**Kick-off: gantry bag palletizer with lifting table**

Our crews still stack sewn woven sacks of fertiliser, grain and feed by hand at customers' depots. It is slow and it injures people. I want a gantry bag palletizer that we build, install and repair ourselves, 60 a year.

**Work**
- Sacks measure 830 × 450 × 122 mm and weigh 40 kg. Rate the head for 50 kg.
- Stack 400 sacks an hour.
- A full load is eight layers of six sacks on two stacked steel pallets, each 1,550 × 1,350 × 140 mm and 40 kg. Rate the lifting table for 2,000 kg.
- Sacks arrive lengthwise from the right, on a conveyor 2,226 mm above the floor.
- A forklift takes the load out at the front. The lowered deck may be 520 mm high at most, with 200 mm clear on each side of the load.

**Site**
- Space: 4.4 m long, 2.6 m deep, 3.6 m high.
- Mass: 2,500 kg at most, without cabinet and load.
- Supply: 380 V three-phase, 7.3 kW, and air at 6 bar. Our standard control cabinet stands beside the machine and connects by plugs.
- The sheds are dusty, and fertiliser attacks bare steel.

**Safety**
- A gripped sack must not fall when power or air fails.
- Keep the 30 mm finger gaps of EN 1570-1 at the lifting table. The depot fences the machine.

**Making and cost**
- We are steel fabricators with a small machine shop. There is no money for moulds, dies or castings, and the one large milling machine can give each frame a single set-up.
- Aim for a build cost of €20,000. Wearing parts should come from any bearing or pneumatics dealer.

The designer's answer:

**One height for the head**

Forty-eight sacks of 40 kg and two pallets make exactly 2,000 kg. The stack is 1,256 mm high, and the sacks come in at 2,226 mm, so something has to cover the height between them. A head with its own vertical axis could reach down to a table that stays low, but it would need roughly 1.4 m of stroke. A one-piece column would rise that far above a machine that is already 3.26 m high, and the roof limit is 3.6 m. A second lifting drive would also eat into the €20,000. So the head stays at one height, travels along and across, and turns. The table sinks one layer at a time.

A layer is two sacks by three. The three rows are 450 mm apart, so the carriage travels 900 mm. From the pick point to the farther column is 2,190 mm, and I give the bridge 2,250 mm. The load is 1,660 mm wide between posts 2,300 mm apart, which leaves 260 mm on its tighter side.

At 400 an hour I have 9 s per sack. The bridge, carriage, head and sack come to about 260 kg, and 1,000 N accelerates them at 3.8 m/s². At 1.2 m/s the longest run takes 2.1 s each way. The pick stroke up and down adds 0.9 s and the jaws 0.8 s, so a cycle takes about 6 s. The next sack rolls in while the head is away.

**Getting under a soft sack**

Suction leaks on woven cloth, and side clamps let a soft sack sag. I choose two rows of seven curved fingers that close beneath it. Their tips sweep down to 2,299 mm, 73 mm above the rollers, so they would cut through a sack lying there. Seven blades therefore rise between the rollers and lift the sack's underside to 2,356 mm. Blades and fingers share the rollers' 127 mm pitch, offset by half, which leaves 36 mm between a finger and a blade.

The fingers are 14 mm stainless bar, because paint would rub off there and fertiliser would follow. With 50 kg on fourteen fingers, each takes 35 N. At the tip, 193 mm from its bar, that gives 6.8 N m and 25 MPa.

Each jaw has a 63 mm air cylinder on an 85 mm crank: 1,870 N × 85 mm × 0.8 at the worst crank angle is about 127 N m, of which I count on 115. Half a sack at the fingertips needs about 14 N m. Servo jaws would cost more and do nothing extra. A two-coil valve stays put if power fails, and a non-return valve in its inlet traps the air. A hose that burst between valve and jaws would still let the sack go, so each jaw cylinder has a pilot-operated check valve with a hand bleed in its closing port. The price is that the jaws stay under pressure after a stop. Before work on the head, someone must take the sack out and bleed them by hand.

**Running true on two rails**

The frame is 150 × 150 × 5 mm tube. At the pick point the bridge stands 490 mm beyond the right posts' centres. With 1.28 kN on each long beam, the beams sink 0.14 mm there. The bridge's two 80 × 80 × 6 mm members sag about 0.23 mm under the loaded carriage.

A single belt at one side would skew the bridge, since the blocks on each rail are only 150 mm apart. At 3,000 N peak, 975 mm off centre, each block would take nearly 10 kN sideways. So two belts run from one cross shaft. A 1.5 kW servo drives it: 4.8 N m × 10 × 0.8 on a 38 mm radius gives 1,000 N. Both pulleys are keyed, so the belt clamps have slots that allow one tooth pitch of shift, and each clamp can be set where its belt's teeth happen to stand.

The carriage has one belt and 590 N for 146 kg. The turn has 90 N m. Head and sack come to about 5.5 kg m², and reaching 180°/s in a quarter second takes 69 N m. Two taper bearings carry the spindle. Its 19 mm bore takes two hoses and a sensor lead, so nothing winds round the head.

If control fails, the bridge brings 187 J to two absorbers of 136 J each, and the carriage 47 J to one. A servo still pushing at its peak adds 75 J and 44 J over their 25 mm stroke. The bridge's 262 J is then only 4% below 272, on an estimated mass, so a lower torque limit or larger absorbers must be settled before release.

**Two tonnes on a low deck**

The pallets' top must reach 2,115 mm for the first layer, which takes 1,370 mm of lift from a deck at 465 mm. One scissor stage with pins 1,932 mm apart on each arm gives 1,400 mm. A second stage would add another 222 mm between pins when lowered, and the deck would pass 520 mm.

With the deck and half the arms, the lift moves about 2,510 kg, or 24.6 kN. At full height the deck rises 5.4 mm for each millimetre of ram, so the rams must give 134 kN. Two 80 mm bores need 13.3 MPa for that. Two 70 mm bores would need 17.4 MPa, above the 16 MPa relief. The pack is set to all of that 16 MPa, below the rams' rated 18: at 14 only 5% would be left for friction, and at 12 it would not lift the rated load all the way.

The arms are S355 tube, 140 × 80 × 6 mm. At full height the outer pair carries about 14.5 kN m and 120 kN at its low cross tube, which in two arms gives about 110 MPa. The stack stands 140 mm ahead of the table's middle, so the front arm may see about 131 MPa, 37% of the yield stress.

The finger gaps set several sizes. A deck 1,780 mm deep would pass the posts at 27 mm; at 1,766 mm it passes them at 31. Square arm ends would swing past the deck's end tube at 4 mm and the base's at 14. With their corners sawn off at the fixed pivots they reach only 65 mm, which leaves 30 and 40. The base tracks stand 30 mm from the outer arms; 12 mm further in they would leave 18. The deck tracks are 60 × 60 × 6 mm, because 80 mm of width would leave the inner arms 10.

Each wheel thus has 30 mm of flat track. At full height a front wheel carries about 12 kN, which presses with some 610 MPa. Rolling steel bears about 2.3 times its yield stress: 820 MPa for the tracks' S355, but only about 470 for the fingers' 304. So the wheels are tempered 431 stainless. Their pins see about 80 MPa, and the front deck track about 210 MPa near the bottom, without the deck plate's help.

**Straight rails on a welded frame**

Sixty a year pays for no tooling. Nearly everything is sawn tube or laser-cut plate, welded; pins, bosses and spindle are turned. Welds pull a frame by more than a rail tolerates. So the top frame is welded by itself, with bars under the rails, and both rail seats are milled and tapped in its one set-up. Only then does it go onto the posts. The welds to posts and gussets follow the milling, though, and how far they pull the seats isn't shown. It must be measured on the first frame; if it is too much for the rails, the posts must be bolted on. The pivot ears are bored in line after welding.

Rails, bearings, reducers, cylinders, valves and rollers are catalogue parts. The cabinet's leads plug into a terminal box on the conveyor's hanger. Two cable chains feed the bridge and the carriage.

The finished lift slides in from the front, its 2,290 mm base between posts 2,300 mm apart. Comb and rollers follow, then rails, bridge, carriage and head, with each belt fitted along with its drive, and last the cables. Six screws from below release the gripper. Two hinged chocks prop the deck for service.

**Against the memo**

- Head, 50 kg: met in the fingers, with 25 MPa against a yield stress of about 205. Static strength of jaw arms, bearing brackets and spindle has yet to be worked out; fatigue of the brackets that hold the jaw bearings is to be tested. The closed fingers clear the conveyor's end stop by only 9 mm, so a sagging sack may brush it; that too is to be tested, and if it does, the stop must be made lower.
- 400 sacks an hour: about 6 s against 9 s, without pallet changes; to be tested.
- Table, 2,000 kg: to be tested. It takes 10.5 MPa at the bottom and 13.3 at the top before friction, which leaves 17% below the pack's 16. Fatigue of the arms' welds is still to be calculated.
- Layer pattern: met in the head's reach, but the outer rows lie exactly at the ends of the carriage's travel. The deck therefore needs stops that place the pallet, which the model lacks so far. The sacks overhang the pallet by 55 mm at each end.
- Infeed at 2,226 mm: met.
- Deck 465 mm against 520, side clearance 260 mm against 200: met.
- Space, 4.4 × 2.6 × 3.6 m: met. It is 3.96 m long over feet and bridge motor, 2.35 m deep with the open head turning at the front, and 3.26 m high over the hoses.
- Mass: 2,180 kg estimated; to be weighed.
- Supply, 7.3 kW: to be tested. The motors' shaft power alone totals 7.2 kW before losses, so the controller lets the pump raise the table only while the head waits.
- Grip without power or supply air: provided for, also if a hose bursts between valve and jaws; leakage over time is to be tested.
- Corrosion: partly met. Fingers, their bars, the jaw shafts, the blades and the table's wheels are stainless. Rails and guide rods are hard-chromed, and drive shafts, idler axles, ram pins and the spindle with its housing and flange are painted outside their fits. The fits, the roller chains and the tracks, where the wheels wear the paint off, must be kept oiled. Can your crews do that, or must chains and tracks be stainless?
- Dust: to be tested. The rail carriages have wipers, and terminal and junction box are IP65 and IP67, but rails and belts lie open, so cleaning intervals must be set.
- EN 1570-1 gaps: missed beside the fixed pivots, at the rams and at the table's two switches. At the pivots the arms pass the ears that hold them at 16 mm. The rams swing in between their plates with 4.5 mm on each side, and these plates pass the angles under the deck tracks at 15 mm. The outer arms pass the switches at 6 and 7 mm. Covers for all these gaps have to be worked out. There are at least 30 mm between the arms, from them to the base channels, the tracks and the end tubes, at the right tie, and from the deck's corners to the posts. The deck has no trip bar either, so the fence is essential. The switch on its gate must be wired to the safety relay, which stops table and head.
- Shop and cabinet: met. We need no moulds, dies or castings, the top frame takes one milling set-up, and the cabinet's leads plug in.
- Wearing parts: partly met. Bearings, bushes, belts, chains and air parts are catalogue items; the table's wheels and pins we turn ourselves. Will you accept that, with a spare set at each depot?
- €20,000: not costed. Tube and plate, air-driven jaws, a head without a vertical axis and catalogue units serve it. The check valves, hard-chromed rails and stainless wheels add to the bill, so it must be worked out before release.

**Fingers in the lift**

The model that follows doesn't have the covers beside the fixed pivots, the rams and the table's switches yet. They must be in it before release. Its safety relay has an input for the gate's switch, and its table drive the force of 16 MPa.

design.py (build123d, millimetres) builds the pieces and their assembly, and ends with product, the parts list, where each made piece names the folder of its shop programs. Part 1 of 5:

FILE: design.py
"""Gantry bag palletizer: a finger head on a belt-driven bridge, a lifting pick conveyor and a hydraulic scissor table."""

import math
from collections import namedtuple

from build123d import *


Stock = namedtuple("Stock", "w h wall length")  # sawn, along z; h = 0: round, wall = 0: solid
Blank = namedtuple("Blank", "w h t r", defaults=[3])  # a plate about the origin, on z = 0, with its corner radius
Bore = namedtuple("Bore", "at along d depth tapped")
Pillow = namedtuple("Pillow", "bore height length width bolts slot slot_length foot ring")
Worm = namedtuple("Worm", "half centres width bore flange motor")
Key = namedtuple("Key", "w h length depth")


def grid(xs, ys):
    return [(x, y) for x in xs for y in ys]


def both(size, middle=0):
    return (middle - size, middle + size)


def polar(radius, degrees):
    return (radius * math.cos(math.radians(degrees)), radius * math.sin(math.radians(degrees)))


def bolt_circle(d, count, first=45):
    return [polar(d / 2, first + 360 * k / count) for k in range(count)]


def row(pitch, count, middle=0):
    return [middle + pitch * (k - (count - 1) / 2) for k in range(count)]


def through(t, d, spots, tapped=False):
    """Holes down through a plate."""
    return [Bore((x, y, t), (0, 0, -1), d, t, tapped) for x, y in spots]


def in_top(stock, d, spots, tapped=True):
    """Holes in the upper wall of a tube, or through a bar; spots are (across, along)."""
    return [Bore((x, stock.h / 2, z), (0, -1, 0), d, stock.wall or stock.h, tapped) for x, z in spots]


def stepped(*steps, edge=1):
    """The (radius, z) contour of diameters that follow each other from z = 0, each as (d, z of its end); a negative edge chamfers a bore."""
    points, z = [], 0
    for d, end in steps:
        points += [(d / 2, z), (d / 2, end)]
        z = end
    first, last = points[0][0], points[-1][0]
    return [(first - edge, 0), (first, abs(edge)), *points[1:-1], (last, z - abs(edge)), (last - edge, z)]


def radial_tap(outside, inside, z):
    """The M6 hole for a set screw in a hub."""
    return [Bore((0, outside / 2, z), (0, -1, 0), 6, (outside - inside) / 2 + 1, True)]


SIDES = (-1, 1)

# ---------------------------------------------------------------- frame
WIDTH, DEPTH, TUBE = 2600, 2100, 150
BEAM_Z = 2730
TOP_Z = BEAM_Z + TUBE
CANTILEVER = 850
END_X = WIDTH / 2 + CANTILEVER
POST_X, POST_Y = (WIDTH - TUBE) / 2, (DEPTH - TUBE) / 2
OPEN_X, OPEN_Y = WIDTH / 2 - TUBE, DEPTH / 2 - TUBE
FOOT = Blank(300, 250, 15, 10)
ANCHOR_D = 18  # for M16 floor anchors
FOOT_HOLES = through(FOOT.t, ANCHOR_D, grid(both(115), both(45)))  # beside the post, clear of the table's base
POST = Stock(TUBE, TUBE, 5, BEAM_Z - FOOT.t)
LONG_BEAM = Stock(TUBE, TUBE, 5, WIDTH + CANTILEVER)
CROSS_BEAM = Stock(TUBE, TUBE, 5, 2 * OPEN_Y)
BEAM_CAP = Blank(TUBE - 4, TUBE - 4, 3, 8)
GUSSET, GUSSET_T, GUSSET_TOE = 155, 10, 10
SIDE_TIE, REAR_TIE = Stock(50, 50, 3, 2 * OPEN_Y), Stock(50, 50, 3, 2 * OPEN_X)
LEFT_TIE_Z, RIGHT_TIE_Z, REAR_TIE_Z = 635, 760, 645
FINGER_GAP = 30  # EN 1570-1: between the scissor arms, beside them, and from the deck to the right tie
MID_BEAM = Stock(100, 100, 4, 2 * OPEN_Y)
WALL_Z, WALL_T, WALL_INSET = 1870, 3, 18
REAR_WINDOW, SIDE_WINDOW, WINDOW_Z = Blank(1170, 475, WALL_T, 35), Blank(1100, 440, WALL_T, 35), 2315
SIDE_BATTEN, REAR_BATTEN, MULLION = Stock(25, 25, 2, 2 * OPEN_Y), Stock(25, 25, 2, 2 * OPEN_X), Stock(25, 25, 2, 500)
SILL_HOLE, SILL_HOLE_DROP = 8, 10
SIDE_SILL_HOLES, REAR_SILL_HOLES = ([Bore((side * tie.w / 2, -SILL_HOLE_DROP, z), (-side, 0, 0), SILL_HOLE, tie.wall, False) for z in row(pitch, count, tie.length / 2)]
                                    for tie, side, pitch, count in ((SIDE_TIE, 1, 540, 4), (REAR_TIE, -1, 485, 5)))
NAME_PLATE = Blank(500, 120, 1, 5)
EXTENSION_ARM, EXTENSION_END = Stock(50, 120, 4, 260), Stock(50, 120, 4, 850)

# ---------------------------------------------------------------- guides and belts of both long axes
RAIL_W, RAIL_H, RAIL_SINK, RAIL_PITCH = 23, 22, 9, 60  # size 25 profile rail
BLOCK_W, BLOCK_L, BLOCK_H, BLOCK_HOLES = 48, 84, 40, grid(both(17.5), both(17.5))
SEAT_W, SEAT_BAR, SEAT_H, TAP_RELIEF = 35, 15, 11, 8  # a welded bar under each rail, milled after welding to a seat and a shoulder
SKIM = 3  # milled off the seats of blocks and reducer after welding
PULLEY_D, PULLEY_RIM, PULLEY_W, PULLEY_HUB = 75, 87, 40, 14  # HTD 8M, 30 teeth
BELT_W, BELT_T, BELT_TURN = 30, 2.4, 240  # HTD 8M: 5.8 thick, of which 3.4 are teeth
BELT_DROP = PULLEY_D / 2 + BELT_T
AXLE_HEIGHT = 92.9
KEYS = {22: Key(6, 6, 28, 3.5), 30: Key(8, 7, 45, 4), 35: Key(10, 8, 56, 5)}  # DIN 6885 A, by shaft
CLAMP, BELT_GRIP = Blank(130, 66, 12), BELT_T - 0.3  # the way is shallower than the belt's back, which it squeezes
BELT_WAY, TOOTH_L, TOOTH_W, TOOTH_H, TOOTH_XS = BELT_W + 1, BELT_W + 2, 5, 3.5, row(8, 16)  # eight teeth hold each end of a belt
CLAMP_SPOTS = grid(both(40), both(24))
CLAMP_HOLE, CLAMP_SHIFT = 6.6, 8  # slots of one belt pitch let a clamp meet the teeth wherever they stand, so the two belts don't skew the bridge
BELT_CLAMP_HOLES = through(CLAMP.t, CLAMP_HOLE, CLAMP_SPOTS)
FORK_GAP, FORK_T, FORK_BACK, FORK_NOSE, FORK_H, TAKE_UP = 66, 10, 58, 32, 120, 10
TENSION_Y = 26
FORK_END = Blank(FORK_GAP + 2 * FORK_T + 16, FORK_H, FORK_T)
FORK_END_HOLES = through(FORK_T, 9, grid(both(TENSION_Y), [AXLE_HEIGHT - FORK_H / 2]))
AXLE_D, AXLE_L = 20, 94
IDLER_AXLE_HOLES = [Bore((-AXLE_D / 2, 0, z), (1, 0, 0), 8, AXLE_D, True) for z in both(TENSION_Y, AXLE_L / 2)]
# Shock absorbers of 136 J: at each end two for the bridge (260 kg at 1200 mm/s, 187 J), one for the carriage (146 kg at 800 mm/s, 47 J)
SHOCK_D, SHOCK_PITCH, SHOCK_L, SHOCK_STROKE, SHOCK_CAP, SHOCK_NUT = 25, 1.5, 108, 25, 10, 8
SHOCK_NOSE = 30  # from the face of its holder
SHOCK_REACH = SHOCK_NOSE + SHOCK_STROKE + SHOCK_CAP

# ---------------------------------------------------------------- bridge
HEAD_X, HEAD_Y, HEAD_TURN = 365, 25, -7
PICK_X = 1715
BRIDGE_RANGE, CARRIAGE_RANGE, TURN_ENDS = (-900, PICK_X - HEAD_X), (-615, 285), (-90, 180)
BRIDGE_RUN_OUT, CARRIAGE_RUN_OUT = 40, 20  # from the end of the range to the absorber; the limit switch trips within it
RAIL_BEAM, RAIL_BEAM_X, RAIL_Z = Stock(60, 80, 6, 2930), 375, 2830
LONG_RAIL, LONG_RAIL_X, LONG_RAIL_Y = 2640, 585, 865
LONG_SEAT = Stock(SEAT_W, SEAT_BAR, 0, LONG_RAIL // 2)  # two in a row
RAIL_BEAM_Y, RAIL_BEAM_TOP = OPEN_Y - RAIL_BEAM.w / 2, RAIL_Z - SEAT_H
RAIL_TAPS = row(RAIL_PITCH, LONG_RAIL // RAIL_PITCH, RAIL_BEAM.length / 2 + LONG_RAIL_X - RAIL_BEAM_X)[:-1]  # in the run-out the seat bar reaches past the beam
FRONT_RAIL_BEAM_HOLES, REAR_RAIL_BEAM_HOLES = (in_top(RAIL_BEAM, TAP_RELIEF, grid([side * (LONG_RAIL_Y - RAIL_BEAM_Y)], RAIL_TAPS), False) for side in SIDES)
RAIL_BEAM_CAP = Blank(54, 74, 3, 9)
SHOCK_BLOCK, SHOCK_Y, SHOCK_DROP = Blank(50, 62, 25, 1), 790, 37  # under the members
SHOCK_BLOCK_HOLES = through(SHOCK_BLOCK.t, SHOCK_D, [(0, SHOCK_BLOCK.h / 2 - SHOCK_DROP)], True)
STRIKE_PAD, BRIDGE_STOP = Blank(40, 40, 15), Blank(135, 50, 15)
SHOCK_X = END_X - TUBE - STRIKE_PAD.t - BRIDGE_RUN_OUT - PICK_X - SHOCK_REACH  # the blocks' outer faces, from the bridge's middle
BRIDGE_STOP_X = HEAD_X + BRIDGE_RANGE[0] - BRIDGE_RUN_OUT - SHOCK_REACH - SHOCK_X  # it halts the bridge before the fingers reach gussets or wall
IDLER_X, SHAFT_X, SHAFT_Z = -1220, 2224, TOP_Z + AXLE_HEIGHT  # drive behind the right cross beam
UCP206, UCP205 = Pillow(30, 42.9, 165, 48, 121, 17, 21, 17, 38), Pillow(25, 36.5, 140, 38, 105, 13, 18, 15, 34)
BEARER, BEARER_Y, BEARER_NOSE = Stock(50, 50, 0, 260), 915, 85
BEARER_HOLES = in_top(BEARER, 14, grid([0], both(UCP206.bolts / 2, BEARER.length - BEARER_NOSE)))
HALF_SHAFT, SHAFT_GAP = Stock(30, 0, 0, 990), 5
HALF_SHAFT_KEYS = both(HALF_SHAFT.length / 2 - 29, HALF_SHAFT.length / 2)
BRIDGE_DRIVE, TURN_DRIVE = Worm(86, 75, 112, 30, 110, 245), Worm(86, 75, 112, 35, 80, 175)  # NMRV 075
DRIVE_FEET, DRIVE_FOOT_T, DRIVE_FOOT_HOLE = grid(both(60), both(45)), 10, 11.5  # the feet of an NMRV 075
DRIVE_PLATE, DRIVE_PLATE_X = Blank(250, 220, 6), 2185
DRIVE_RIB, DRIVE_RIB_Y, DRIVE_RIB_TOE = Blank(150, 138, 10), 65, 20  # they carry the reducer's weight and torque into the cross beam
DRIVE_SHIM = Blank(170, 120, 0.9)  # chosen at assembly to bring the reducer in line with the pillow blocks
DRIVE_SHIM_HOLES = through(DRIVE_SHIM.t, 11, DRIVE_FEET)
DRIVE_PLATE_HOLES = through(DRIVE_PLATE.t, 11, [(x + SHAFT_X - DRIVE_PLATE_X, y) for x, y in DRIVE_FEET])
MEMBER, MEMBER_X = Stock(80, 80, 6, 1790), 150
BRIDGE_W = 2 * MEMBER_X + MEMBER.w
TRUCK, TRUCK_Y, TRUCK_BLOCK_X = Blank(BRIDGE_W + 10, 70, 12), 860, 75
TRUCK_SPOTS = [(at + x, y) for at in both(TRUCK_BLOCK_X) for x, y in BLOCK_HOLES]
TRUCK_HOLES = through(TRUCK.t, 6.6, [(x, y + LONG_RAIL_Y - TRUCK_Y) for x, y in TRUCK_SPOTS])
BRIDGE_Z = RAIL_Z + BLOCK_H + TRUCK.t
BRIDGE_TOP = BRIDGE_Z + MEMBER.h
LIMIT_XS, VANE_LEAD = (-950, 2010), 30  # at each end of the range the vane ends so far short of the switch's nose
VANE_LEFT, VANE_RIGHT = (abs(x - HEAD_X - end) - VANE_LEAD for x, end in zip(LIMIT_XS, BRIDGE_RANGE))
BRIDGE_END, VANE = Blank(BRIDGE_W - 4, 72, 8, 8), Blank(VANE_LEFT + VANE_RIGHT, 30, 8, 5)
TONGUE = Blank(CLAMP.w, 106, 10)
TONGUE_Y = MEMBER.length / 2 + BRIDGE_END.t + TONGUE.h / 2
TONGUE_HOLES = through(TONGUE.t, 6, [(x, y + POST_Y - TONGUE_Y) for x, y in CLAMP_SPOTS], True)
SHELF, SHELF_Y, ACCESS_D = Blank(340, 120, 10), 840, 14
SHELF_HOLES = through(SHELF.t, ACCESS_D, [(x, y + LONG_RAIL_Y - SHELF_Y) for x, y in TRUCK_SPOTS])  # for the driver
CROSS_RAIL, CROSS_RAIL_Y, CROSS_RAIL_Z = 1260, HEAD_Y + sum(CARRIAGE_RANGE) / 2, BRIDGE_TOP + SEAT_H
CROSS_SEAT = Stock(SEAT_W, SEAT_BAR, 0, CROSS_RAIL)
LONG_SEAT_HOLES, CROSS_SEAT_HOLES = ([Bore((0, SEAT_H - SEAT_BAR / 2, z), (0, -1, 0), 6, SEAT_H, True) for z in row(RAIL_PITCH, bar.length // RAIL_PITCH, bar.length / 2)]
                                     for bar in (LONG_SEAT, CROSS_SEAT))
RAIL_STOP = Blank(2 * MEMBER_X - MEMBER.w, 50, 20, 1)  # between the members; its absorber meets the carriage's box
RAIL_STOP_HOLES = through(RAIL_STOP.t, SHOCK_D, [(0, 0)], True)
FLAG, FLAG_LEAD = Blank(60, 30, 10), 15  # for the limit switches of carriage and turn: mm to its edge, or degrees to its middle, past the range
MEMBER_HOLES = in_top(MEMBER, TAP_RELIEF, grid([0], row(RAIL_PITCH, CROSS_RAIL // RAIL_PITCH, MEMBER.length / 2 - CROSS_RAIL_Y)), False)
CROSS_BELT_X, CROSS_BELT_Z = -108, BRIDGE_TOP + SHELF.t + AXLE_HEIGHT
CROSS_IDLER_Y, CROSS_PULLEY_Y = -808, SHELF_Y
MOTOR_BRACKET = Blank(106, AXLE_HEIGHT + 55, 12)
PLANET_FLANGE, PLANET_PILOT, PLANET_PILOT_L, PLANET_SHAFT, PLANET_SHAFT_L, PLANET_SPOTS = 90, 80, 10, 22, 48, bolt_circle(100, 4)  # planetary reducer AB 090
PLANET_REACH, PLANET_KEY = 35, 31  # from the reducer's face to the middle of the belt and of the key
MOTOR_BRACKET_HOLES = through(MOTOR_BRACKET.t, 6.6, PLANET_SPOTS)
TRAY_W, TRAY_H, TRAY_T, TRAY_Z = 70, 40, 3, 2780
LONG_TRAY, CROSS_TRAY = Stock(TRAY_W, TRAY_H, TRAY_T, 3300), Stock(TRAY_W, TRAY_H, TRAY_T, MEMBER.length)
CHAIN_W, CHAIN_TAB, CHAIN_SCREWS = 56, 40, grid([25], both(21))
CHAIN_ARM, CHAIN_ARM_X = Stock(30, 30, 0, 300), -140
CHAIN_ARM_Y = DEPTH / 2 + TRAY_W  # its rear end
CHAIN_ARM_HOLES = [hole._replace(depth=12) for hole in in_top(CHAIN_ARM, 6, [(0, TRAY_W / 2 + y) for _, y in CHAIN_SCREWS])]
BELT_RELIEF_W, BELT_RELIEF_DEPTH, BELT_RELIEF_AT = 50, 12, CHAIN_ARM_Y - POST_Y  # in the arm's top, where the rear belt's upper run sags over it
LONG_CHAIN_Z = BRIDGE_TOP + SHELF.t + CHAIN_ARM.h
LONG_CHAIN = (48, LONG_CHAIN_Z - TRAY_Z - TRAY_T, 670, 1070)  # link height, drop, upper run, lower run

# ---------------------------------------------------------------- carriage and spindle
CARRIAGE_Z = CROSS_RAIL_Z + BLOCK_H - SKIM
CARRIAGE_PLATE, CARRIAGE_BLOCK_Y, BLOCK_LANE = Blank(370, 270, 15, 10), 90, BLOCK_W + 2
CARRIAGE_TOP = CARRIAGE_Z + CARRIAGE_PLATE.t
CARRIAGE_BLOCKS = grid(both(MEMBER_X), both(CARRIAGE_BLOCK_Y))
CARRIAGE_SPOTS = [(u + x, v + y) for u, v in CARRIAGE_BLOCKS for x, y in BLOCK_HOLES]
CROSS_CHAIN_X = (BRIDGE_W + TRAY_W) / 2
CROSS_CHAIN = (36, CARRIAGE_TOP - BRIDGE_Z - TRAY_T, 350, 170)
DROP_TUBE, DROP_AT, DROP_Z = Stock(28, 0, 2, 180), (-252, -25), 2865
BOX_Z, BOX_FLOOR = 2830, Blank(190, 200, 12)
BOX_FRONT = Blank(180, CARRIAGE_Z - BOX_Z - BOX_FLOOR.t, 8, 1)
BOX_SIDE, BOX_SIDE_X = Blank(174, BOX_FRONT.h, 8, 1), 78  # its outer face
SPOT_FACE, SPOT_DEPTH = 134, 1  # the cartridge's seat is faced, and plate and floor are bored in line, after welding
CARTRIDGE_D, CARTRIDGE_L, CARTRIDGE_FLANGE, CARTRIDGE_T, CARTRIDGE_SPOTS = 90, CARRIAGE_TOP - SPOT_DEPTH - BOX_Z, 130, 12, bolt_circle(110, 4)
# taper roller bearing 32008
TAPER_BORE = 40  # bore
TAPER_OD = 68  # outside diameter
TAPER_T = 19  # width in all, back to back
TAPER_B = 19  # width of the inner ring
TAPER_CW = 14.5  # width of the outer ring
TAPER_RI = 1  # inner ring: corner radius at the back, smallest
TAPER_RO = 1.0  # outer ring: corner radius at the back, smallest
TAPER_ROLLER = 6.6  # roller diameter, middle
TAPER_N = 22  # rollers
TAPER_ANGLE = 13.856  # outer raceway from the axis
TAPER_LEAN = 12.358  # roller axis from the shaft's axis
TAPER_APEX = -114.304  # height where the cones meet
TAPER_S = 126.157  # from there to the roller's middle
CUP_SEAT = TAPER_OD - 0.04  # P7
LOWER_BEARING_Z, UPPER_BEARING_Z = 2838, BOX_Z + CARTRIDGE_L + CARTRIDGE_T - TAPER_T
CARTRIDGE_HOLES = [Bore((x, y, CARTRIDGE_L + CARTRIDGE_T), (0, 0, -1), 9, CARTRIDGE_T, False) for x, y in CARTRIDGE_SPOTS]
CROSS_CLAMP_SPOTS = [(CROSS_BELT_X + y, x) for x, y in CLAMP_SPOTS]
VALVE, VALVE_SPOTS, JAW_VALVE_AT, COMB_VALVE_X = Blank(35, 67, 22, 1), grid([13], both(11)), (-35, 220), -100
VALVE_INLET, VALVE_OUTLETS, VALVE_PLUGS = 38, grid([-27], both(11.25)), grid([-28], both(62))
PUSH_IN_D, PUSH_IN_DEPTH = 8, 18  # push-in fitting for air tube of 8
NON_RETURN_D, NON_RETURN_L = 14, 40  # in the inlet of the jaws' valve: it keeps them shut on a sack when the air is dumped or lost
JUNCTION, JUNCTION_X, JUNCTION_SPOTS = Blank(50, 110, 18, 4), 150, grid([0], both(46))  # junction box of the carriage's 24 V leads
JUNCTION_PORTS, JUNCTION_PLUG = grid(both(13), row(27, 3)), 40
SENSOR_SPOTS, TURN_SWITCH_R, TURN_SWITCH_ANGLE = grid(both(9), [0]), 110, 132
TURN_SWITCH_AT = polar(TURN_SWITCH_R, TURN_SWITCH_ANGLE)  # under the box
BOX_SIDE_HOLES = through(BOX_SIDE.t, 4, SENSOR_SPOTS, True)
BOX_FLOOR_HOLES = through(BOX_FLOOR.t, 4, [(TURN_SWITCH_AT[0] + x, TURN_SWITCH_AT[1]) for x, _ in SENSOR_SPOTS], True)
CARRIAGE_PLATE_HOLES = (through(CARRIAGE_PLATE.t, 6.6, CARRIAGE_SPOTS) + through(CARRIAGE_PLATE.t, 8, CARTRIDGE_SPOTS, True)
                        + through(CARRIAGE_PLATE.t, 4, [(x + JAW_VALVE_AT[0], y + JAW_VALVE_AT[1]) for x, y in VALVE_SPOTS] + [(JUNCTION_X, y) for _, y in JUNCTION_SPOTS], True)
                        + through(CARRIAGE_PLATE.t, 6, CROSS_CLAMP_SPOTS + [(CROSS_CHAIN_X + y, x) for x, y in CHAIN_SCREWS], True))
RISER, RISER_X, RISER_Y = Stock(25, 37, 0, 120), 25, 100  # faced in the same set-up as the cartridge's seat
RISER_HOLES = in_top(RISER, 8, grid([0], both(RISER_X, RISER.length / 2)))
REDUCER_PLATE, REDUCER_SPOTS, REDUCER_PILOT = Blank(140, 230, 10, 8), bolt_circle(115, 4), 95  # output face of NMRV 075; the spindle centres the plate before it is screwed down
REDUCER_PLATE_HOLES = through(REDUCER_PLATE.t, 9, REDUCER_SPOTS + grid(both(RISER_X), both(RISER_Y)))
REDUCER_Z = CARRIAGE_TOP + RISER.h + REDUCER_PLATE.t
SPINDLE_Z, SPINDLE_L, SPINDLE_COLLAR, SEAL_W, NUT_H, SHIELD_T = 2791, 400, 50, 7, 9, 0.3
SPINDLE_BORE = 19  # two hoses and a lead run down the axis
CONE_SEAT = TAPER_BORE - 0.02  # g6: the nut slides the cone to set the play, and removable retaining compound keeps it from creeping
SPINDLE_KEY = REDUCER_Z + TURN_DRIVE.width / 2 - SPINDLE_Z
SPINDLE_THREAD = (UPPER_BEARING_Z + TAPER_T - SPINDLE_Z - 1, UPPER_BEARING_Z + TAPER_T - SPINDLE_Z + 16)  # M40 x 1.5
FLANGE_D, FLANGE_T, SPIGOT_D, SPIGOT_H, FLANGE_CIRCLE = 150, 14, 80, 6, 125  # gripper flange with six M10
FLANGE_SPOTS = bolt_circle(FLANGE_CIRCLE, 6, 0)
DOWEL_D, DOWEL_L, DOWEL_AT = 8, 20, polar(FLANGE_CIRCLE / 2, 30)  # it clocks the gripper
HEAD_FLANGE_HOLES = [Bore((x, y, SPIGOT_H + FLANGE_T), (0, 0, -1), 10, FLANGE_T, True) for x, y in FLANGE_SPOTS] + [Bore((*DOWEL_AT, SPIGOT_H + FLANGE_T), (0, 0, -1), DOWEL_D, FLANGE_T, False)]

# ---------------------------------------------------------------- gripper
HEAD_PLATE = Blank(320, 270, 12, 10)
HEAD_PLATE_Z = SPINDLE_Z + SPIGOT_H - HEAD_PLATE.t
HEAD_PLATE_HOLES = through(HEAD_PLATE.t, 11, FLANGE_SPOTS) + through(HEAD_PLATE.t, DOWEL_D, [DOWEL_AT])
JAW_Y, JAW_Z, JAW_SWING = 115, 2600, 72
HEAD_BEAM, HEAD_CAP = Stock(80, 80, 4, 500), Blank(76, 76, 3, 6)
HEAD_BEAM_TOP = 2657
HEAD_POST, HEAD_POST_X = Blank(56, HEAD_PLATE_Z - HEAD_BEAM_TOP, 12, 1), 140
STUB, STUB_X = Blank(40, 150, 12), 225
STUB_Y = (HEAD_BEAM.w + STUB.h) / 2
STUB_HOLES = through(STUB.t, 10, grid([0], both(UCP205.bolts / 2, JAW_Y - STUB_Y)), True)
JAW_SHAFT = Stock(25, 0, 0, 500)
JAW_ARM, JAW_ARM_ANGLE, JAW_ARM_X, JAW_ARM_T, LEVER_W = 257, 13.5, 160, 8, 46
JAW_KNEE, JAW_ARM_W = (195, 55), 36  # the arm bows out round the sack's shoulder
CRANK, CRANK_T = 85, 10  # two cranks make a clevis round the rod's eye
CYLINDER_X, CYLINDER_SLOPE, CYLINDER_REACH, CYLINDER_D, TRUNNION = 55, 15, 200, 72, 37
JAW_STROKE, JAW_PORTS = 100, (-40, 114)
CHECK_L, PILOT_Y, PILOT_L = 60, -50, 16  # check valve in the closing port, and its pilot port
CRANK_ANGLE = 90 - CYLINDER_SLOPE + JAW_SWING / 2
CRANK_PIN = Vector(JAW_Y, JAW_Z) + Vector(polar(CRANK, CRANK_ANGLE))
TRUNNION_AT = CRANK_PIN - Vector(polar(CYLINDER_REACH, -CYLINDER_SLOPE))
LUG_W, LUG_T, SHOULDER_D, SHOULDER_L = 36, 15, 12, 20
TRUNNION_LUG_HOLES = through(LUG_T, SHOULDER_D + 0.2, [(0, 0)])
CRANK_HOLES, CLEVIS_L = through(CRANK_T, SHOULDER_D, [(CRANK, 0)]), SHOULDER_L + 2 * CRANK_T
PITCH, FINGERS, FINGER_D, FINGER_EDGE = 127, 7, 14, 2  # the rollers' pitch: ten links of chain 08B
FINGER_STUB, FINGER_ROOT, FINGER_TIP, FINGER_ANGLE, FINGER_BEND, FINGER_R = 22, 42, 152, -50, 50, 28
FINGER_BAR = Stock(28, 0, 2.5, 812)
FINGER_BAR_HOLES = [Bore((FINGER_BAR.w / 2, 0, z), (-1, 0, 0), FINGER_D + 0.2, FINGER_BAR.w, False) for z in row(PITCH, FINGERS, FINGER_BAR.length / 2)]

# ---------------------------------------------------------------- pick conveyor
CONVEYOR_W, CONVEYOR_Z = 750, 2110
ROLLERS, ROLLER_D, ROLLER_Z = 9, 60, 2196
ROLLER_XS = [PICK_X + PITCH * (k - FINGERS // 2) for k in range(ROLLERS)]
SIDE_RAIL, FRONT_FLANGE, REAR_FLANGE, SIDE_BEND = Blank(1265, 110, 5), 45, 85, 6  # the rear flange guards the chains from below
CONVEYOR_X = OPEN_X + SIDE_RAIL.w / 2
GOOSENECK_X, CLIP_X, CLIP_Z, CLIP_AXIS, CLIP_SCREW = 1890, 2295, 2136, 6.3, 12.5
GOOSENECK_FOOT, GOOSENECK_SCREWS = Blank(30, 20, 3), both(8)
CHAIN_COVER, COVER_X, COVER_Z, COVER_FLANGE = Blank(1114, 87, 2), 1853, 2238, 33
SCREEN_GAP, SCREEN_END = 3, Blank(78, COVER_Z - CONVEYOR_Z - SIDE_RAIL.t - 3, CHAIN_COVER.t, 7)  # screens close the chains' room round the rollers
COVER_SCREW_XS, COVER_SCREW_Z = row(3 * PITCH, 3, CONVEYOR_X), 2212
COVER_CUTS = [(Blank(100, 28, 2, 4), (479, 47)), (Blank(100, 18, 40, 0), (CHAIN_COVER.w / 2, 0))]  # for the drive chain and the hanger
CHAIN_COVER_HOLES = [Bore((x - COVER_X, 0, COVER_Z - COVER_SCREW_Z), (0, 1, 0), 5.5, CHAIN_COVER.t, False) for x in COVER_SCREW_XS]
FRONT_SIDE_RAIL_HOLES = (through(SIDE_RAIL.t, 9, [(CONVEYOR_X - x, ROLLER_Z - CONVEYOR_Z) for x in ROLLER_XS])
                         + through(SIDE_RAIL.t, 5, [(CONVEYOR_X - x, CLIP_Z + CLIP_SCREW - CONVEYOR_Z) for x in (*(GOOSENECK_X + at for at in GOOSENECK_SCREWS), CLIP_X)], True))
REAR_SIDE_RAIL_HOLES = (through(SIDE_RAIL.t, 9, [(x - CONVEYOR_X, ROLLER_Z - CONVEYOR_Z) for x in ROLLER_XS])
                        + through(SIDE_RAIL.t, 5, [(x - CONVEYOR_X, COVER_SCREW_Z - CONVEYOR_Z) for x in COVER_SCREW_XS], True))
ROLLER_L = CONVEYOR_W - 2 * SIDE_RAIL.t
SPROCKET_D, SPROCKET_ROWS, LINK_W, LINK_H = 45, (305, 330), 17, 12  # 08B, 14 teeth
END_STOP, END_STOP_X, END_STOP_TOP, ARRIVAL_EYE = Blank(ROLLER_L, 170, 6), ROLLER_XS[0] - 40, 2295, (-310, 68)  # it centres the sack under the head
# Two bars, flared at the inlet, centre the sack across the rollers; the comb rises between them and the fingers pass above
SACK_GUIDE, SACK_GUIDE_Y, SACK_GUIDE_Z, FLARE, FLARE_R, FLARE_L = Stock(20, 20, 0, 990), 245, 2252, 15, 60, 230
GUIDE_SCREW = 105  # along the flare
GUIDE_POST_AT = Vector(SACK_GUIDE.length, FLARE_R) + Vector(polar(FLARE_R, FLARE - 90)) + Vector(polar(GUIDE_SCREW, FLARE))
GUIDE_POST = Stock(20, 20, 0, SACK_GUIDE_Z - SACK_GUIDE.h / 2 - CONVEYOR_Z)
GUIDE_POST_HOLES = [Bore((0, 0, GUIDE_POST.length), (0, 0, -1), 8, 14, True)]
SACK_GUIDE_HOLES = [Bore((0, 0, 0), (1, 0, 0), 8, 18, True), Bore((GUIDE_POST_AT.X, GUIDE_POST_AT.Y, SACK_GUIDE.h / 2), (0, 0, -1), 9, SACK_GUIDE.h, False)]
END_STOP_HOLES = through(END_STOP.t, 9, grid(both(SACK_GUIDE_Y), [SACK_GUIDE_Z - END_STOP_TOP + END_STOP.h / 2]))
HANGER, HANGER_X = Stock(60, 50, 5, 680), 2395
HANGER_Z = BEAM_Z - HANGER.length
TERMINAL_Z, TERMINAL_EARS, AIR_SET_Z, AIR_SET_EARS, DUMP_Z, EARTH_Z = 2200, 95, 2450, 80, 2590, 2330
HANGER_HOLES = (in_top(HANGER, 5, [(0, z - HANGER_Z) for z in (*both(TERMINAL_EARS, TERMINAL_Z), EARTH_Z, *both(AIR_SET_EARS, AIR_SET_Z))])
                + in_top(HANGER, 4, [(-x, DUMP_Z + y - HANGER_Z) for x, y in VALVE_SPOTS]))
CONVEYOR_BEARER, CONVEYOR_RUNNER = Stock(60, 60, 4, CONVEYOR_W), Stock(50, 60, 4, 335)
CRADLE_LEG, CRADLE_LEG_X = Stock(80, 40, 3, 170), 185
CRADLE, CRADLE_WINDOW = Blank(464, CONVEYOR_W + 14, 10, 8), Blank(130, 130, 10, 8)
CRADLE_RELIEF = Blank(130, 620, 10, 30)
CRADLE_Z = CONVEYOR_Z - CRADLE_LEG.length - CRADLE.t
COMB_X = PITCH / 2  # from the pick point: cylinder, rods and yoke rise between two rollers
GUIDE_Y, GUIDE_ROD, BUSH_D, BUSH_SPOTS = 150, Stock(20, 0, 0, 230), 32, bolt_circle(43, 4)
GUIDE_ROD_HOLES = [Bore((0, 0, GUIDE_ROD.length), (0, 0, -1), 8, 18, True)]
PEDESTAL = Stock(60, 0, 17, 75)
PEDESTAL_HOLES = [Bore((x, y, PEDESTAL.length), (0, 0, -1), 5, 12, True) for x, y in BUSH_SPOTS]
CRADLE_HOLES = through(CRADLE.t, 4, [(COMB_VALVE_X - x, y) for x, y in VALVE_SPOTS], True)
COMB_RANGE, COMB_BODY, COMB_SPOTS = (-11, 129), Blank(95.5, 95.5, 194, 10), grid(both(36), both(36))  # ISO 21287, bore 80
WELL_Z, WELL_FLOOR = 1900, Blank(170, 120, 10)
WELL_SIDE = Blank(110, CRADLE_Z - WELL_Z, 8, 1)
WELL_FLOOR_HOLES = through(WELL_FLOOR.t, 11, COMB_SPOTS)
SLAT_XS = row(PITCH, FINGERS)
COMB_TOP, COMB_Y = ROLLER_Z + ROLLER_D / 2 + 1, 210
SLAT, COMB_UPRIGHT, COMB_BAR, COMB_FOOT = Stock(40, 20, 2, 450), Stock(40, 20, 2, 215), Stock(40, 20, 2, 810), Stock(16, 0, 0, 20)
COMB_Z = COMB_TOP - SLAT.h - COMB_UPRIGHT.length
YOKE, YOKE_Z = Stock(40, 20, 0, 2 * COMB_Y - COMB_UPRIGHT.h), WELL_Z + COMB_BODY.t + 10 - COMB_RANGE[0]
YOKE_HOLES = in_top(YOKE, 9, grid([0], both(GUIDE_Y, YOKE.length / 2)), False) + in_top(YOKE, 13.5, [(0, YOKE.length / 2)], False)
GEARMOTOR_X, GEARMOTOR_Y, GEARMOTOR_Z, GEARMOTOR_SPOTS = 2245, 385, 2455, bolt_circle(104, 4)
DRIVE_RUN = Vector(ROLLER_XS[-1] - GEARMOTOR_X, ROLLER_Z - GEARMOTOR_Z)
DRIVE_ANGLE = math.degrees(math.atan2(DRIVE_RUN.Y, DRIVE_RUN.X))
GUARD_R, GUARD_W, GUARD_T, GUARD_Y, GUARD_SPOTS = 58, 60, 2, 312, grid([75], both(45))
GUARD_SHORT, GUARD_L = 205, 254  # its sides end 4 above the chain cover
GUARD_SPACER = Stock(14, 0, 3, GEARMOTOR_Y - GUARD_Y - GUARD_T)
GUARD_FACE_HOLES = through(GUARD_T, 6.6, GUARD_SPOTS)
MOTOR_PLATE_T, MOTOR_PLATE_R, MOTOR_PLATE_DROP, CHAIN_TAKE_UP = 6, 66, 105, 5
MOTOR_PLATE_HOLES = through(MOTOR_PLATE_T, 6, [tuple(Vector(spot).rotate(Axis.Z, DRIVE_ANGLE))[:2] for spot in GUARD_SPOTS], True)

# ---------------------------------------------------------------- sensors and lamps
SERRATED_T, LUG_PALM, LUG_WIRE = 0.6, 1.7, (15.75, 0, 2.4)  # earth joint: washer, lug, and where the wire enters
STALK, STALK_EYE, LIMIT_Y = Blank(30, 80, 8, 1), 25, 936
STALK_HOLES = through(STALK.t, 4, [(x, STALK_EYE) for x, _ in SENSOR_SPOTS], True)
LAYER_BAR, LAYER_X, LAYER_Z = Blank(45, 315, 5), 1095, 2115  # a new layer then stays 60 below the fingers
EYE_MOUNT, EYE_SLANT = Stock(30, 30, 0, 22), 45
EYE_MOUNT_HOLES = [Bore((x, y, EYE_MOUNT.length), (0, 0, -1), 4, 8, True) for x, y in SENSOR_SPOTS]
DOWN_SWITCH, SWITCH_ARM, SWITCH_ARM_AT, UP_EYE = (-440, 819), Blank(275, 50, 12), (668, 72), (117, 10)  # table switches
SWITCH_ARM_HOLES = through(SWITCH_ARM.t, 4, [(x - UP_EYE[0], UP_EYE[1]) for x, _ in SENSOR_SPOTS], True)
GOOSENECK_D, GOOSENECK_R, GOOSENECK_RISE, GOOSENECK_STEM = 8, 195, 70, 10
LAMP_BRACKET, LAMP_OUT, LAMP_Z = Blank(100, 50, 5), 20, 1495
LAMP_BRACKET_HOLES = through(LAMP_BRACKET.t, 13, [(LAMP_OUT, 0)])
BUTTON_PAD, BUTTON_SPOTS, BUTTON_Z = Blank(90, 80, 10), [(-20, -27), (20, 27)], 1300  # stop button outside the front right post, facing the operator
BUTTON_PAD_HOLES = through(BUTTON_PAD.t, 4, BUTTON_SPOTS, True)

# ---------------------------------------------------------------- scissor table
BASE_BEAM = Stock(170, 80, 5, 2290)  # a channel, open to the inside
BASE_END, BASE_TIE = Stock(80, 160, 5, 1780), Stock(80, 60, 4, 1780)
BASE_X, BASE_Y, BASE_Z = (BASE_BEAM.length - BASE_END.w) / 2, BASE_END.length / 2 + BASE_BEAM.wall, FOOT.t + BASE_BEAM.w / 2
BASE_PAD, BASE_PAD_X, BASE_PAD_Y = Blank(120, 190, FOOT.t, 8), 950, 800  # they reach under the channels' webs
BASE_PAD_HOLES = through(BASE_PAD.t, ANCHOR_D, [(0, -55)])
HOSE_X, HOSE_Z, HOSE_D, HOSE_HOLE = -100, 125, 16, 25
HOSE_R, HOSE_RUN_Y, HOSE_LEAD, HOSE_BOW = 130, 350, 200, 170  # DN8 wire-braid hose: bend radius, end of its straight run, lead along and beside the ram
HOSE_XS = (*both(25, HOSE_X), HOSE_X - 75)  # two hoses and a switch lead
BASE_REAR_HOLES = [Bore((HOSE_Z - BASE_Z, 0, BASE_BEAM.length / 2 + x), (0, 1, 0), HOSE_HOLE, BASE_BEAM.wall, False) for x in HOSE_XS]
TRACK_START = -200
BASE_TRACK = Stock(60, 80, 6, BASE_X - BASE_END.w / 2 - TRACK_START)
BASE_TRACK_Y, WHEEL_GUIDE, WHEEL_GUIDE_Z = 845, Stock(30, 30, 2, BASE_TRACK.length), 156  # the guide, on the web, keeps a lower wheel on its pin
DECK, DECK_Z = Blank(2260, 1766, 5, 5), 460
DECK_SIDE, DECK_CAP = Stock(75, 150, 4, DECK.h - 6), Blank(73, 148, 3, 7)
DECK_INSIDE = DECK.w / 2 - DECK_SIDE.w
DECK_EDGE = Stock(60, 40, 4, 2 * DECK_INSIDE)
DECK_EDGE_Y = (DECK.h - DECK_EDGE.w) / 2
REST, REST_X = Stock(50, 50, 4, DECK_Z - DECK_EDGE.h - FOOT.t - BASE_BEAM.w), 740
# For service a chock on each base end is swung up by its tail, which lies outside the base, to a stop past centre; the deck's socket sinks onto it
CHOCK, CHOCK_X, CHOCK_HEEL, CHOCK_PIN = Stock(40, 40, 4, 1030), 1100, 14, 25  # the pin lies so far from the shoe's floor and back
SHOE, SOCKET = Stock(50, 50, 4, 100), Stock(60, 60, 3, 25)
CHOCK_HOLES = [Bore((CHOCK.w / 2, 0, CHOCK_HEEL), (-1, 0, 0), SHOULDER_D + 0.2, CHOCK.w, False)]
SHOE_HOLES = [Bore((SHOE.w / 2, SHOE.wall + CHOCK_PIN, CHOCK_PIN), (-1, 0, 0), SHOULDER_D + 0.2, SHOE.w, False)]
SHOE_EDGE = Vector(CHOCK_PIN, SHOE.length - CHOCK_PIN)
CHOCK_LEAN = math.degrees(math.acos(CHOCK.h / 2 / SHOE_EDGE.length) - math.atan2(SHOE_EDGE.Y, SHOE_EDGE.X))
HALF_ARM, CENTRE_Z, RISE = 966, 250, 111
RUN = math.sqrt(HALF_ARM**2 - RISE**2)
ARM_SLOPE = math.degrees(math.asin(RISE / HALF_ARM))
ARM, ARM_CROP = Stock(80, 140, 6, 2050), 43  # sawn off the end's corners at the fixed pivot
OUTER_Y = BASE_Y - BASE_BEAM.h - FINGER_GAP - ARM.w / 2
INNER_Y = OUTER_Y - ARM.w - FINGER_GAP
ARM_BORES = row(HALF_ARM, 3, ARM.length / 2)
DECK_TRACK, DECK_TRACK_Y = Stock(60, 60, 6, DECK_INSIDE - TRACK_START), 535
KEEPER, KEEPER_XS, KEEPER_Z, KEEPER_SCREWS = Stock(68, 125, 8, 120), (100, 990), 312, grid([110], both(40, 60))  # angles that keep the deck from tipping
KEEPER_HOLES = [Bore((0, y, z), (1, 0, 0), 6.6, KEEPER.wall, False) for y, z in KEEPER_SCREWS]
DECK_TRACK_HOLES = [Bore((side * DECK_TRACK.w / 2, KEEPER_Z + y - DECK_Z + DECK_TRACK.h / 2, x + z - KEEPER.length / 2 - TRACK_START), (-side, 0, 0), 6, DECK_TRACK.wall, True)
                    for side in SIDES for x in KEEPER_XS for y, z in KEEPER_SCREWS]
DECK_TIE, JOIST = Stock(80, 60, 4, DECK.h - 2 * DECK_EDGE.w), Stock(80, 40, 4, 2 * DECK_TRACK_Y - DECK_TRACK.w)
GIRDER = Stock(80, 60, 4, DECK_INSIDE + TRACK_START - DECK_TIE.w)
JOIST_XS, GIRDER_YS = (0, 460, 780), row(DECK_TRACK_Y, 3)
OUTER_TUBE, OUTER_TUBE_AT = Stock(140, 100, 10, 2 * OUTER_Y - ARM.w), (850, 8)  # along and above the arm's centre line
INNER_TUBE, INNER_TUBES = Stock(100, 100, 8, 2 * INNER_Y - ARM.w), (-780, -110, 600)
BOSS_D, BOSS_L = 70, ARM.w + FINGER_GAP - 1
# PTFE-lined bush, which runs dry
LINER_OD = 44  # housing bore
LINER_L, RAM_LINER_L = 40, 50  # length
LINER_WALL = 2.0  # wall thickness
LINER_CH = 1  # length of the 20 degree lead-in outside
WHEEL_D, WHEEL_W, WHEEL_FACE = 78, 58, BOSS_L / 2 + 0.5
PIN_D, RAM_PIN_D, PIN_PLAY, EYE_PLAY = 40, 35, 0.04, 0.3  # the pins are f7
EAR_T, EAR_R, EAR_GAP = 15, 45, BOSS_L + 2.4  # each pair of ears is bored H8 in line after welding
PIN_FLANGE, PIN_SPOTS = 70, grid(both(28.5), [0])  # two screws through its flange keep a pin from turning or creeping out
RAM_Y, RAM_GAP, RAM_EAR_R, RAM_FOOT, RAM_EYE = 415, 104, 42, (760, -84), (215, 120)  # pins on the outer and the inner arms
RAM_D, RAM_BORE, RAM_ROD, RAM_STROKE, RAM_TRAVEL = 95, 80, 45, 365, 355
RAM_CLOSED = RAM_STROKE + 260
PINS = {"centre": (PIN_D, 2 * BOSS_L + 1), "wheel": (PIN_D, BOSS_L + WHEEL_W + 0.5)}  # diameter, grip
FLANGED_PINS = {"pivot": (PIN_D, EAR_GAP + 2 * EAR_T + 2), "ram": (RAM_PIN_D, RAM_GAP + 2 * EAR_T + 2), "stub": (PIN_D, BOSS_L + WHEEL_W)}  # diameter, shank
CIRCLIPS = {40: (37.5, 1.85)}  # DIN 471 groove: diameter, width
PIVOT_EAR_HOLES, RAM_EAR_HOLES, RAM_PLATE_HOLES = (through(EAR_T, 6, [(u + x, v + y) for x, y in PIN_SPOTS], True) for u, v in ((0, 0), RAM_FOOT, RAM_EYE))
WHEEL_BOSS_HOLES = [Bore((x, y, 0), (0, 0, 1), 6, 13, True) for x, y in PIN_SPOTS]
PACK_PLATE, PACK_Y, PACK_SPOTS = Blank(200, 370, FOOT.t, 8), 1060, grid(both(55), both(115))
PACK_PLATE_Y, PACK_EARTH = 1015, (85, -100)
PACK_PLATE_HOLES = through(PACK_PLATE.t, 10, [(x, y + PACK_Y - PACK_PLATE_Y) for x, y in PACK_SPOTS], True) + through(PACK_PLATE.t, 5, [PACK_EARTH], True)

# ---------------------------------------------------------------- load
PALLET, SACK, LAYERS, STACK_X, WAITING_X = Blank(1550, 1350, 140), Blank(830, 450, 122), 8, -60, 1840

# ---------------------------------------------------------------- turned contours
PIN_HEAD, PIN_FLOAT = 6, 0.8
PIN_FLANGE_HOLES = [Bore((x, y, 0), (0, 0, 1), 6.6, PIN_HEAD, False) for x, y in PIN_SPOTS]
BOSS_OUTSIDE, BOSS_INSIDE = stepped((BOSS_D, BOSS_L)), stepped((LINER_OD, BOSS_L), edge=-1)
WHEEL_OUTSIDE, WHEEL_INSIDE = stepped((WHEEL_D, WHEEL_W)), stepped((LINER_OD, WHEEL_W), edge=-1)
IDLER_AXLE_OUTSIDE = stepped((AXLE_D - 0.02, AXLE_L))
HALF_SHAFT_OUTSIDE = stepped((HALF_SHAFT.w, HALF_SHAFT.length), edge=0.3)
HEAD_FLANGE_OUTSIDE = stepped((SPIGOT_D - EYE_PLAY, SPIGOT_H), (FLANGE_D, SPIGOT_H + FLANGE_T))
HEAD_FLANGE_INSIDE = stepped((TAPER_BORE, SPIGOT_H + FLANGE_T), edge=-1)
CARTRIDGE_OUTSIDE = stepped((CARTRIDGE_D - 0.05, CARTRIDGE_L), (CARTRIDGE_FLANGE, CARTRIDGE_L + CARTRIDGE_T))
CARTRIDGE_INSIDE = stepped((CUP_SEAT, LOWER_BEARING_Z + TAPER_T - BOX_Z), (TAPER_OD - 8, UPPER_BEARING_Z - BOX_Z), (CUP_SEAT, CARTRIDGE_L + CARTRIDGE_T), edge=-0.5)
SPINDLE_OUTSIDE = stepped((TAPER_BORE - 0.2, SPIGOT_H + FLANGE_T), (SPINDLE_COLLAR, LOWER_BEARING_Z - SPINDLE_Z),
                          (CONE_SEAT, SPINDLE_THREAD[1]), (TURN_DRIVE.bore - 0.02, SPINDLE_L))
SPINDLE_OUTSIDE[6:7] = [(CONE_SEAT / 2, SPINDLE_THREAD[1] - 1), (CONE_SEAT / 2 - 1, SPINDLE_THREAD[1])]  # lead-in for the cones and the nut
SPINDLE_RELIEF = (37.6, SPINDLE_THREAD[0] - 3, 3)
SPINDLE_INSIDE = stepped((SPINDLE_BORE, SPINDLE_L), edge=-1.5)

# ---------------------------------------------------------------- tapped holes and sizes of bought units
HUB_D, HUB_SCREW, PULLEY_KEY, GRUB_Z = 58, (PULLEY_W + PULLEY_HUB) / 2, 9, 18.5
WORM_PLANE, WORM_NECK, SOCKETS = Plane((0, 0, 0), x_dir=(0, 0, -1), z_dir=(1, 0, 0)), 28, (45, 14)  # power and encoder socket, from the servo's end
WORM_RECESS = Blank(78, 52, 24, 6)  # about each corner of the case, over its foot
PLANET_L, PLANET_MOTOR, PLANET_FLANGE_T = 115, 175, 8
SHAFT_PULLEY_TAP, MOTOR_PULLEY_TAP = radial_tap(HUB_D, HALF_SHAFT.w + 6, HUB_SCREW), radial_tap(PULLEY_D, PLANET_SHAFT + 5, 0)
SPROCKET_REACH = GEARMOTOR_Y + MOTOR_PLATE_T - SPROCKET_ROWS[1]
COMB_PORTS, RAM_PORT = (8.2, COMB_BODY.t - 8.2), (79, 72)
BLOCK_TAPS = [Bore((x, y, BLOCK_H), (0, 0, -1), 6, 8, True) for x, y in BLOCK_HOLES]
TURN_DRIVE_TAPS = [Bore((x, y, TURN_DRIVE.width / 2), (0, 0, -1), 8, 14, True) for x, y in REDUCER_SPOTS]
TRUNNION_TAPS = [Bore((0, 0, side * TRUNNION), (0, 0, -side), 10, 18, True) for side in SIDES]
COMB_TAPS = [Bore((x, y, 0), (0, 0, 1), 10, 20, True) for x, y in COMB_SPOTS]
PISTON_TAP = [Bore((0, 0, YOKE_Z - WELL_Z), (0, 0, -1), 12, 20, True)]

AXLE_TAPS = [Bore((0, 0, side * ROLLER_L / 2), (0, 0, -side), 8, 18, True) for side in SIDES]
GEARMOTOR_TAPS = [Bore((x, y, 0), (0, 0, -1), 6, 15, True) for x, y in GEARMOTOR_SPOTS]
WASHERS = {6: (6.4, 12, 1.6), 10: (10.5, 20, 2), 14: (15, 28, 2.5)}  # ISO 7089: bore, outside, thickness
SPROCKET_TAP = radial_tap(34, 15, -14)


# ================================================================ shared features
def drill(holes):
    """Cuts the holes in the part that is being built."""
    for hole in holes:
        with Locations(Plane(hole.at, z_dir=hole.along)):
            Cylinder(hole.d / 2, hole.depth, align=(Align.CENTER, Align.CENTER, Align.MIN), mode=Mode.SUBTRACT)


def disc(d, z0, z1, at=(0, 0), plane=Plane.XY, mode=Mode.ADD):
    """A round boss or pocket in the part that is being built, between two heights over a plane."""
    with Locations(plane.location * Pos(*at, (z0 + z1) / 2)):
        Cylinder(d / 2, z1 - z0, mode=mode)


def pad(w, h, r, z0, z1, at=(0, 0), plane=Plane.XY, mode=Mode.ADD):
    """The same, as a rectangle with round corners."""
    with BuildSketch(plane.offset(z0)) as outline:
        with Locations(at):
            RectangleRounded(w, h, r) if r else Rectangle(w, h)
    extrude(outline.sketch, z1 - z0, mode=mode)


def sawn(stock, holes=()):
    """A length of bar or tube; a hollow section's corners have a radius of two walls."""
    w, h, wall, length = stock
    with BuildPart() as bar:
        pad(w, h, 2 * wall, 0, length) if h else disc(w, 0, length)
        if wall and h:
            pad(w - 2 * wall, h - 2 * wall, wall, 0, length, mode=Mode.SUBTRACT)
        elif wall:
            disc(w - 2 * wall, 0, length, mode=Mode.SUBTRACT)
        drill(holes)
    return bar.part


def plate(blank, holes=(), opening=0):
    """A plate with its holes, and a round opening in its middle."""
    with BuildPart() as sheet:
        pad(blank.w, blank.h, blank.r, 0, blank.t)
        if opening:
            disc(opening, 0, blank.t, mode=Mode.SUBTRACT)
        drill(holes)
    return sheet.part


def turned(outside, inside=None, holes=()):
    with BuildPart() as piece:
        with BuildSketch(Plane.XZ):
            Polygon(*outside, *reversed(inside or [(0, 0), (0, outside[-1][1])]), align=None)
        revolve(axis=Axis.Z)
        drill(holes)
    return piece.part


def keyseat(d, z):
    """The pocket for a key in a shaft along z, open toward +y."""
    key = KEYS[d]
    with BuildSketch(Plane((0, d / 2 - key.depth, z), x_dir=(0, 0, 1), z_dir=(0, 1, 0))) as seat:
        SlotOverall(key.length, key.w)
    extrude(seat.sketch, key.h, mode=Mode.SUBTRACT)


def keyed_bore(d, z0, z1):
    key = KEYS[d]
    disc(d, z0, z1, mode=Mode.SUBTRACT)
    pad(key.w, key.h, 0, z0, z1, (0, d / 2 - key.depth + key.h / 2 + 0.3), mode=Mode.SUBTRACT)


def ear(root, eye, radius, hole, taps):
    """A thick lug from the corners of its root round an eye."""
    with BuildPart() as lug:
        with BuildSketch():
            reach = [Vector(corner) - Vector(eye) for corner in (root[-1], root[0])]
            tangents = [Vector(eye) + way.normalized().rotate(Axis.Z, turn * math.degrees(math.acos(radius / way.length))) * radius
                        for way, turn in zip(reach, (1, -1))]
            Polygon(*root, *[(point.X, point.Y) for point in tangents], align=None)
            with Locations(eye):
                Circle(radius)
                Circle(hole / 2, mode=Mode.SUBTRACT)
        extrude(amount=EAR_T, dir=(0, 0, 1))
        drill(taps)
    return lug.part


# ================================================================ shaped plates
def make_gusset():
    with BuildPart() as gusset:
        with BuildSketch():
            Polygon((GUSSET_TOE, 0), (GUSSET, 0), (GUSSET, GUSSET_TOE), (GUSSET_TOE, GUSSET), (0, GUSSET), (0, GUSSET_TOE), align=None)
        extrude(amount=GUSSET_T)
    return gusset.part


def make_drive_rib():
    with BuildPart() as rib:
        with BuildSketch():
            Polygon((0, 0), (0, -DRIVE_RIB.h), (DRIVE_RIB_TOE, -DRIVE_RIB.h), (DRIVE_RIB.w, -DRIVE_RIB_TOE), (DRIVE_RIB.w, 0), align=None)
        extrude(amount=DRIVE_RIB.t)
    return rib.part


def make_bridge_stop():
    """It hooks over a rail beam to the long beam, whose face is at x = 0."""
    drop = RAIL_BEAM.h - 2 * RAIL_BEAM.wall
    with BuildPart() as stop:
        with BuildSketch():
            Polygon((0, 0), (RAIL_BEAM.w, 0), (RAIL_BEAM.w, -drop), (RAIL_BEAM.w + GUSSET_TOE, -drop), (BRIDGE_STOP.w, 0), (BRIDGE_STOP.w, BRIDGE_STOP.h), (0, BRIDGE_STOP.h), align=None)
        extrude(amount=BRIDGE_STOP.t)
    return stop.part


def wall(width, window):
    with BuildPart() as sheet:
        with BuildSketch():
            Rectangle(width, BEAM_Z - WALL_Z, align=(Align.CENTER, Align.MIN))
            with Locations((0, WINDOW_Z - WALL_Z)):
                RectangleRounded(window.w, window.h, window.r, mode=Mode.SUBTRACT)
        extrude(amount=WALL_T)
    return sheet.part


def make_rear_wall():
    return wall(2 * OPEN_X, REAR_WINDOW)


def make_side_wall():
    return wall(2 * OPEN_Y, SIDE_WINDOW)


def make_fork_cheek():
    """The idler's axle slides in the slot to tension the belt."""
    with BuildPart() as cheek:
        with BuildSketch():
            with Locations((-FORK_BACK, -AXLE_HEIGHT)):
                RectangleRounded(FORK_BACK + FORK_NOSE, FORK_H, 2, align=Align.MIN)
            SlotCenterToCenter(2 * TAKE_UP, AXLE_D + EYE_PLAY, mode=Mode.SUBTRACT)
        extrude(amount=FORK_T)
    return cheek.part


def make_motor_bracket():
    with BuildPart() as bracket:
        pad(MOTOR_BRACKET.w, MOTOR_BRACKET.h, MOTOR_BRACKET.r, 0, MOTOR_BRACKET.t, (0, MOTOR_BRACKET.h / 2 - AXLE_HEIGHT))
        disc(PLANET_PILOT + EYE_PLAY, 0, MOTOR_BRACKET.t, mode=Mode.SUBTRACT)
        drill(MOTOR_BRACKET_HOLES)
    return bracket.part


def make_bridge_rear():
    with BuildPart() as end:
        pad(BRIDGE_END.w, BRIDGE_END.h, BRIDGE_END.r, 0, BRIDGE_END.t)
        pad(VANE.w, VANE.h, VANE.r, 0, VANE.t, ((VANE_LEFT - VANE_RIGHT) / 2, (BRIDGE_END.h - VANE.h) / 2))
    return end.part


def make_carriage_blank():
    """Its ears carry the cable chain, the drop tube and the jaws' valve."""
    with BuildPart() as blank:
        with BuildSketch():
            RectangleRounded(CARRIAGE_PLATE.w, CARRIAGE_PLATE.h, CARRIAGE_PLATE.r)
            with Locations((CROSS_CHAIN_X - 20, 10)):
                RectangleRounded(110, 70, 10)
            with Locations((DROP_AT[0] + 30, DROP_AT[1])):
                RectangleRounded(120, 60, 10)
            with Locations((JAW_VALVE_AT[0], JAW_VALVE_AT[1] - 30)):
                RectangleRounded(60, 150, 10)
            with Locations(DROP_AT):
                Circle(DROP_TUBE.w / 2 + 0.2, mode=Mode.SUBTRACT)
        extrude(amount=CARRIAGE_PLATE.t)
    return blank.part


def make_carriage_plate():
    t = CARRIAGE_PLATE.t
    with BuildPart() as top:
        add(make_carriage_blank())
        for x in both(MEMBER_X):
            pad(BLOCK_LANE, 2 * CARRIAGE_PLATE.h, 0, 0, SKIM, (x, 0), mode=Mode.SUBTRACT)
        disc(SPOT_FACE, t - SPOT_DEPTH, t, mode=Mode.SUBTRACT)
        disc(CARTRIDGE_D, 0, t, mode=Mode.SUBTRACT)
        drill(CARRIAGE_PLATE_HOLES)
    return top.part


def make_jaw_arm():
    with BuildPart() as arm:
        with BuildSketch():
            for end, bore in (((0, 0), JAW_SHAFT.w), ((JAW_ARM, 0), FINGER_BAR.w)):
                SlotCenterPoint((Vector(end) + Vector(JAW_KNEE)) / 2, JAW_KNEE, JAW_ARM_W)
                with Locations(end):
                    Circle(LEVER_W / 2)
                    Circle((bore + EYE_PLAY) / 2, mode=Mode.SUBTRACT)
        extrude(amount=JAW_ARM_T)
    return arm.part


def make_crank():
    with BuildPart() as crank:
        with BuildSketch():
            with Locations((CRANK / 2, 0)):
                SlotCenterToCenter(CRANK, LEVER_W)
            Circle((JAW_SHAFT.w + EYE_PLAY) / 2, mode=Mode.SUBTRACT)
        extrude(amount=CRANK_T)
        drill(CRANK_HOLES)
    return crank.part


def make_trunnion_lug():
    with BuildPart() as lug:
        with BuildSketch():
            Rectangle(LUG_W, HEAD_PLATE_Z - TRUNNION_AT.Y, align=(Align.CENTER, Align.MIN))
            Circle(LUG_W / 2)
        extrude(amount=LUG_T)
        drill(TRUNNION_LUG_HOLES)
    return lug.part


def make_cradle():
    with BuildPart() as cradle:
        with BuildSketch():
            RectangleRounded(CRADLE.w, CRADLE.h, CRADLE.r)
            with Locations((COMB_X, 0)):
                RectangleRounded(CRADLE_WINDOW.w, CRADLE_WINDOW.h, CRADLE_WINDOW.r, mode=Mode.SUBTRACT)
            with Locations(grid(both(CRADLE.w / 2), [0])):
                RectangleRounded(CRADLE_RELIEF.w, CRADLE_RELIEF.h, CRADLE_RELIEF.r, mode=Mode.SUBTRACT)
            with Locations(grid([COMB_X], both(GUIDE_Y))):
                Circle(GUIDE_ROD.w / 2 + 2, mode=Mode.SUBTRACT)
        extrude(amount=CRADLE.t)
        drill(CRADLE_HOLES)
    return cradle.part
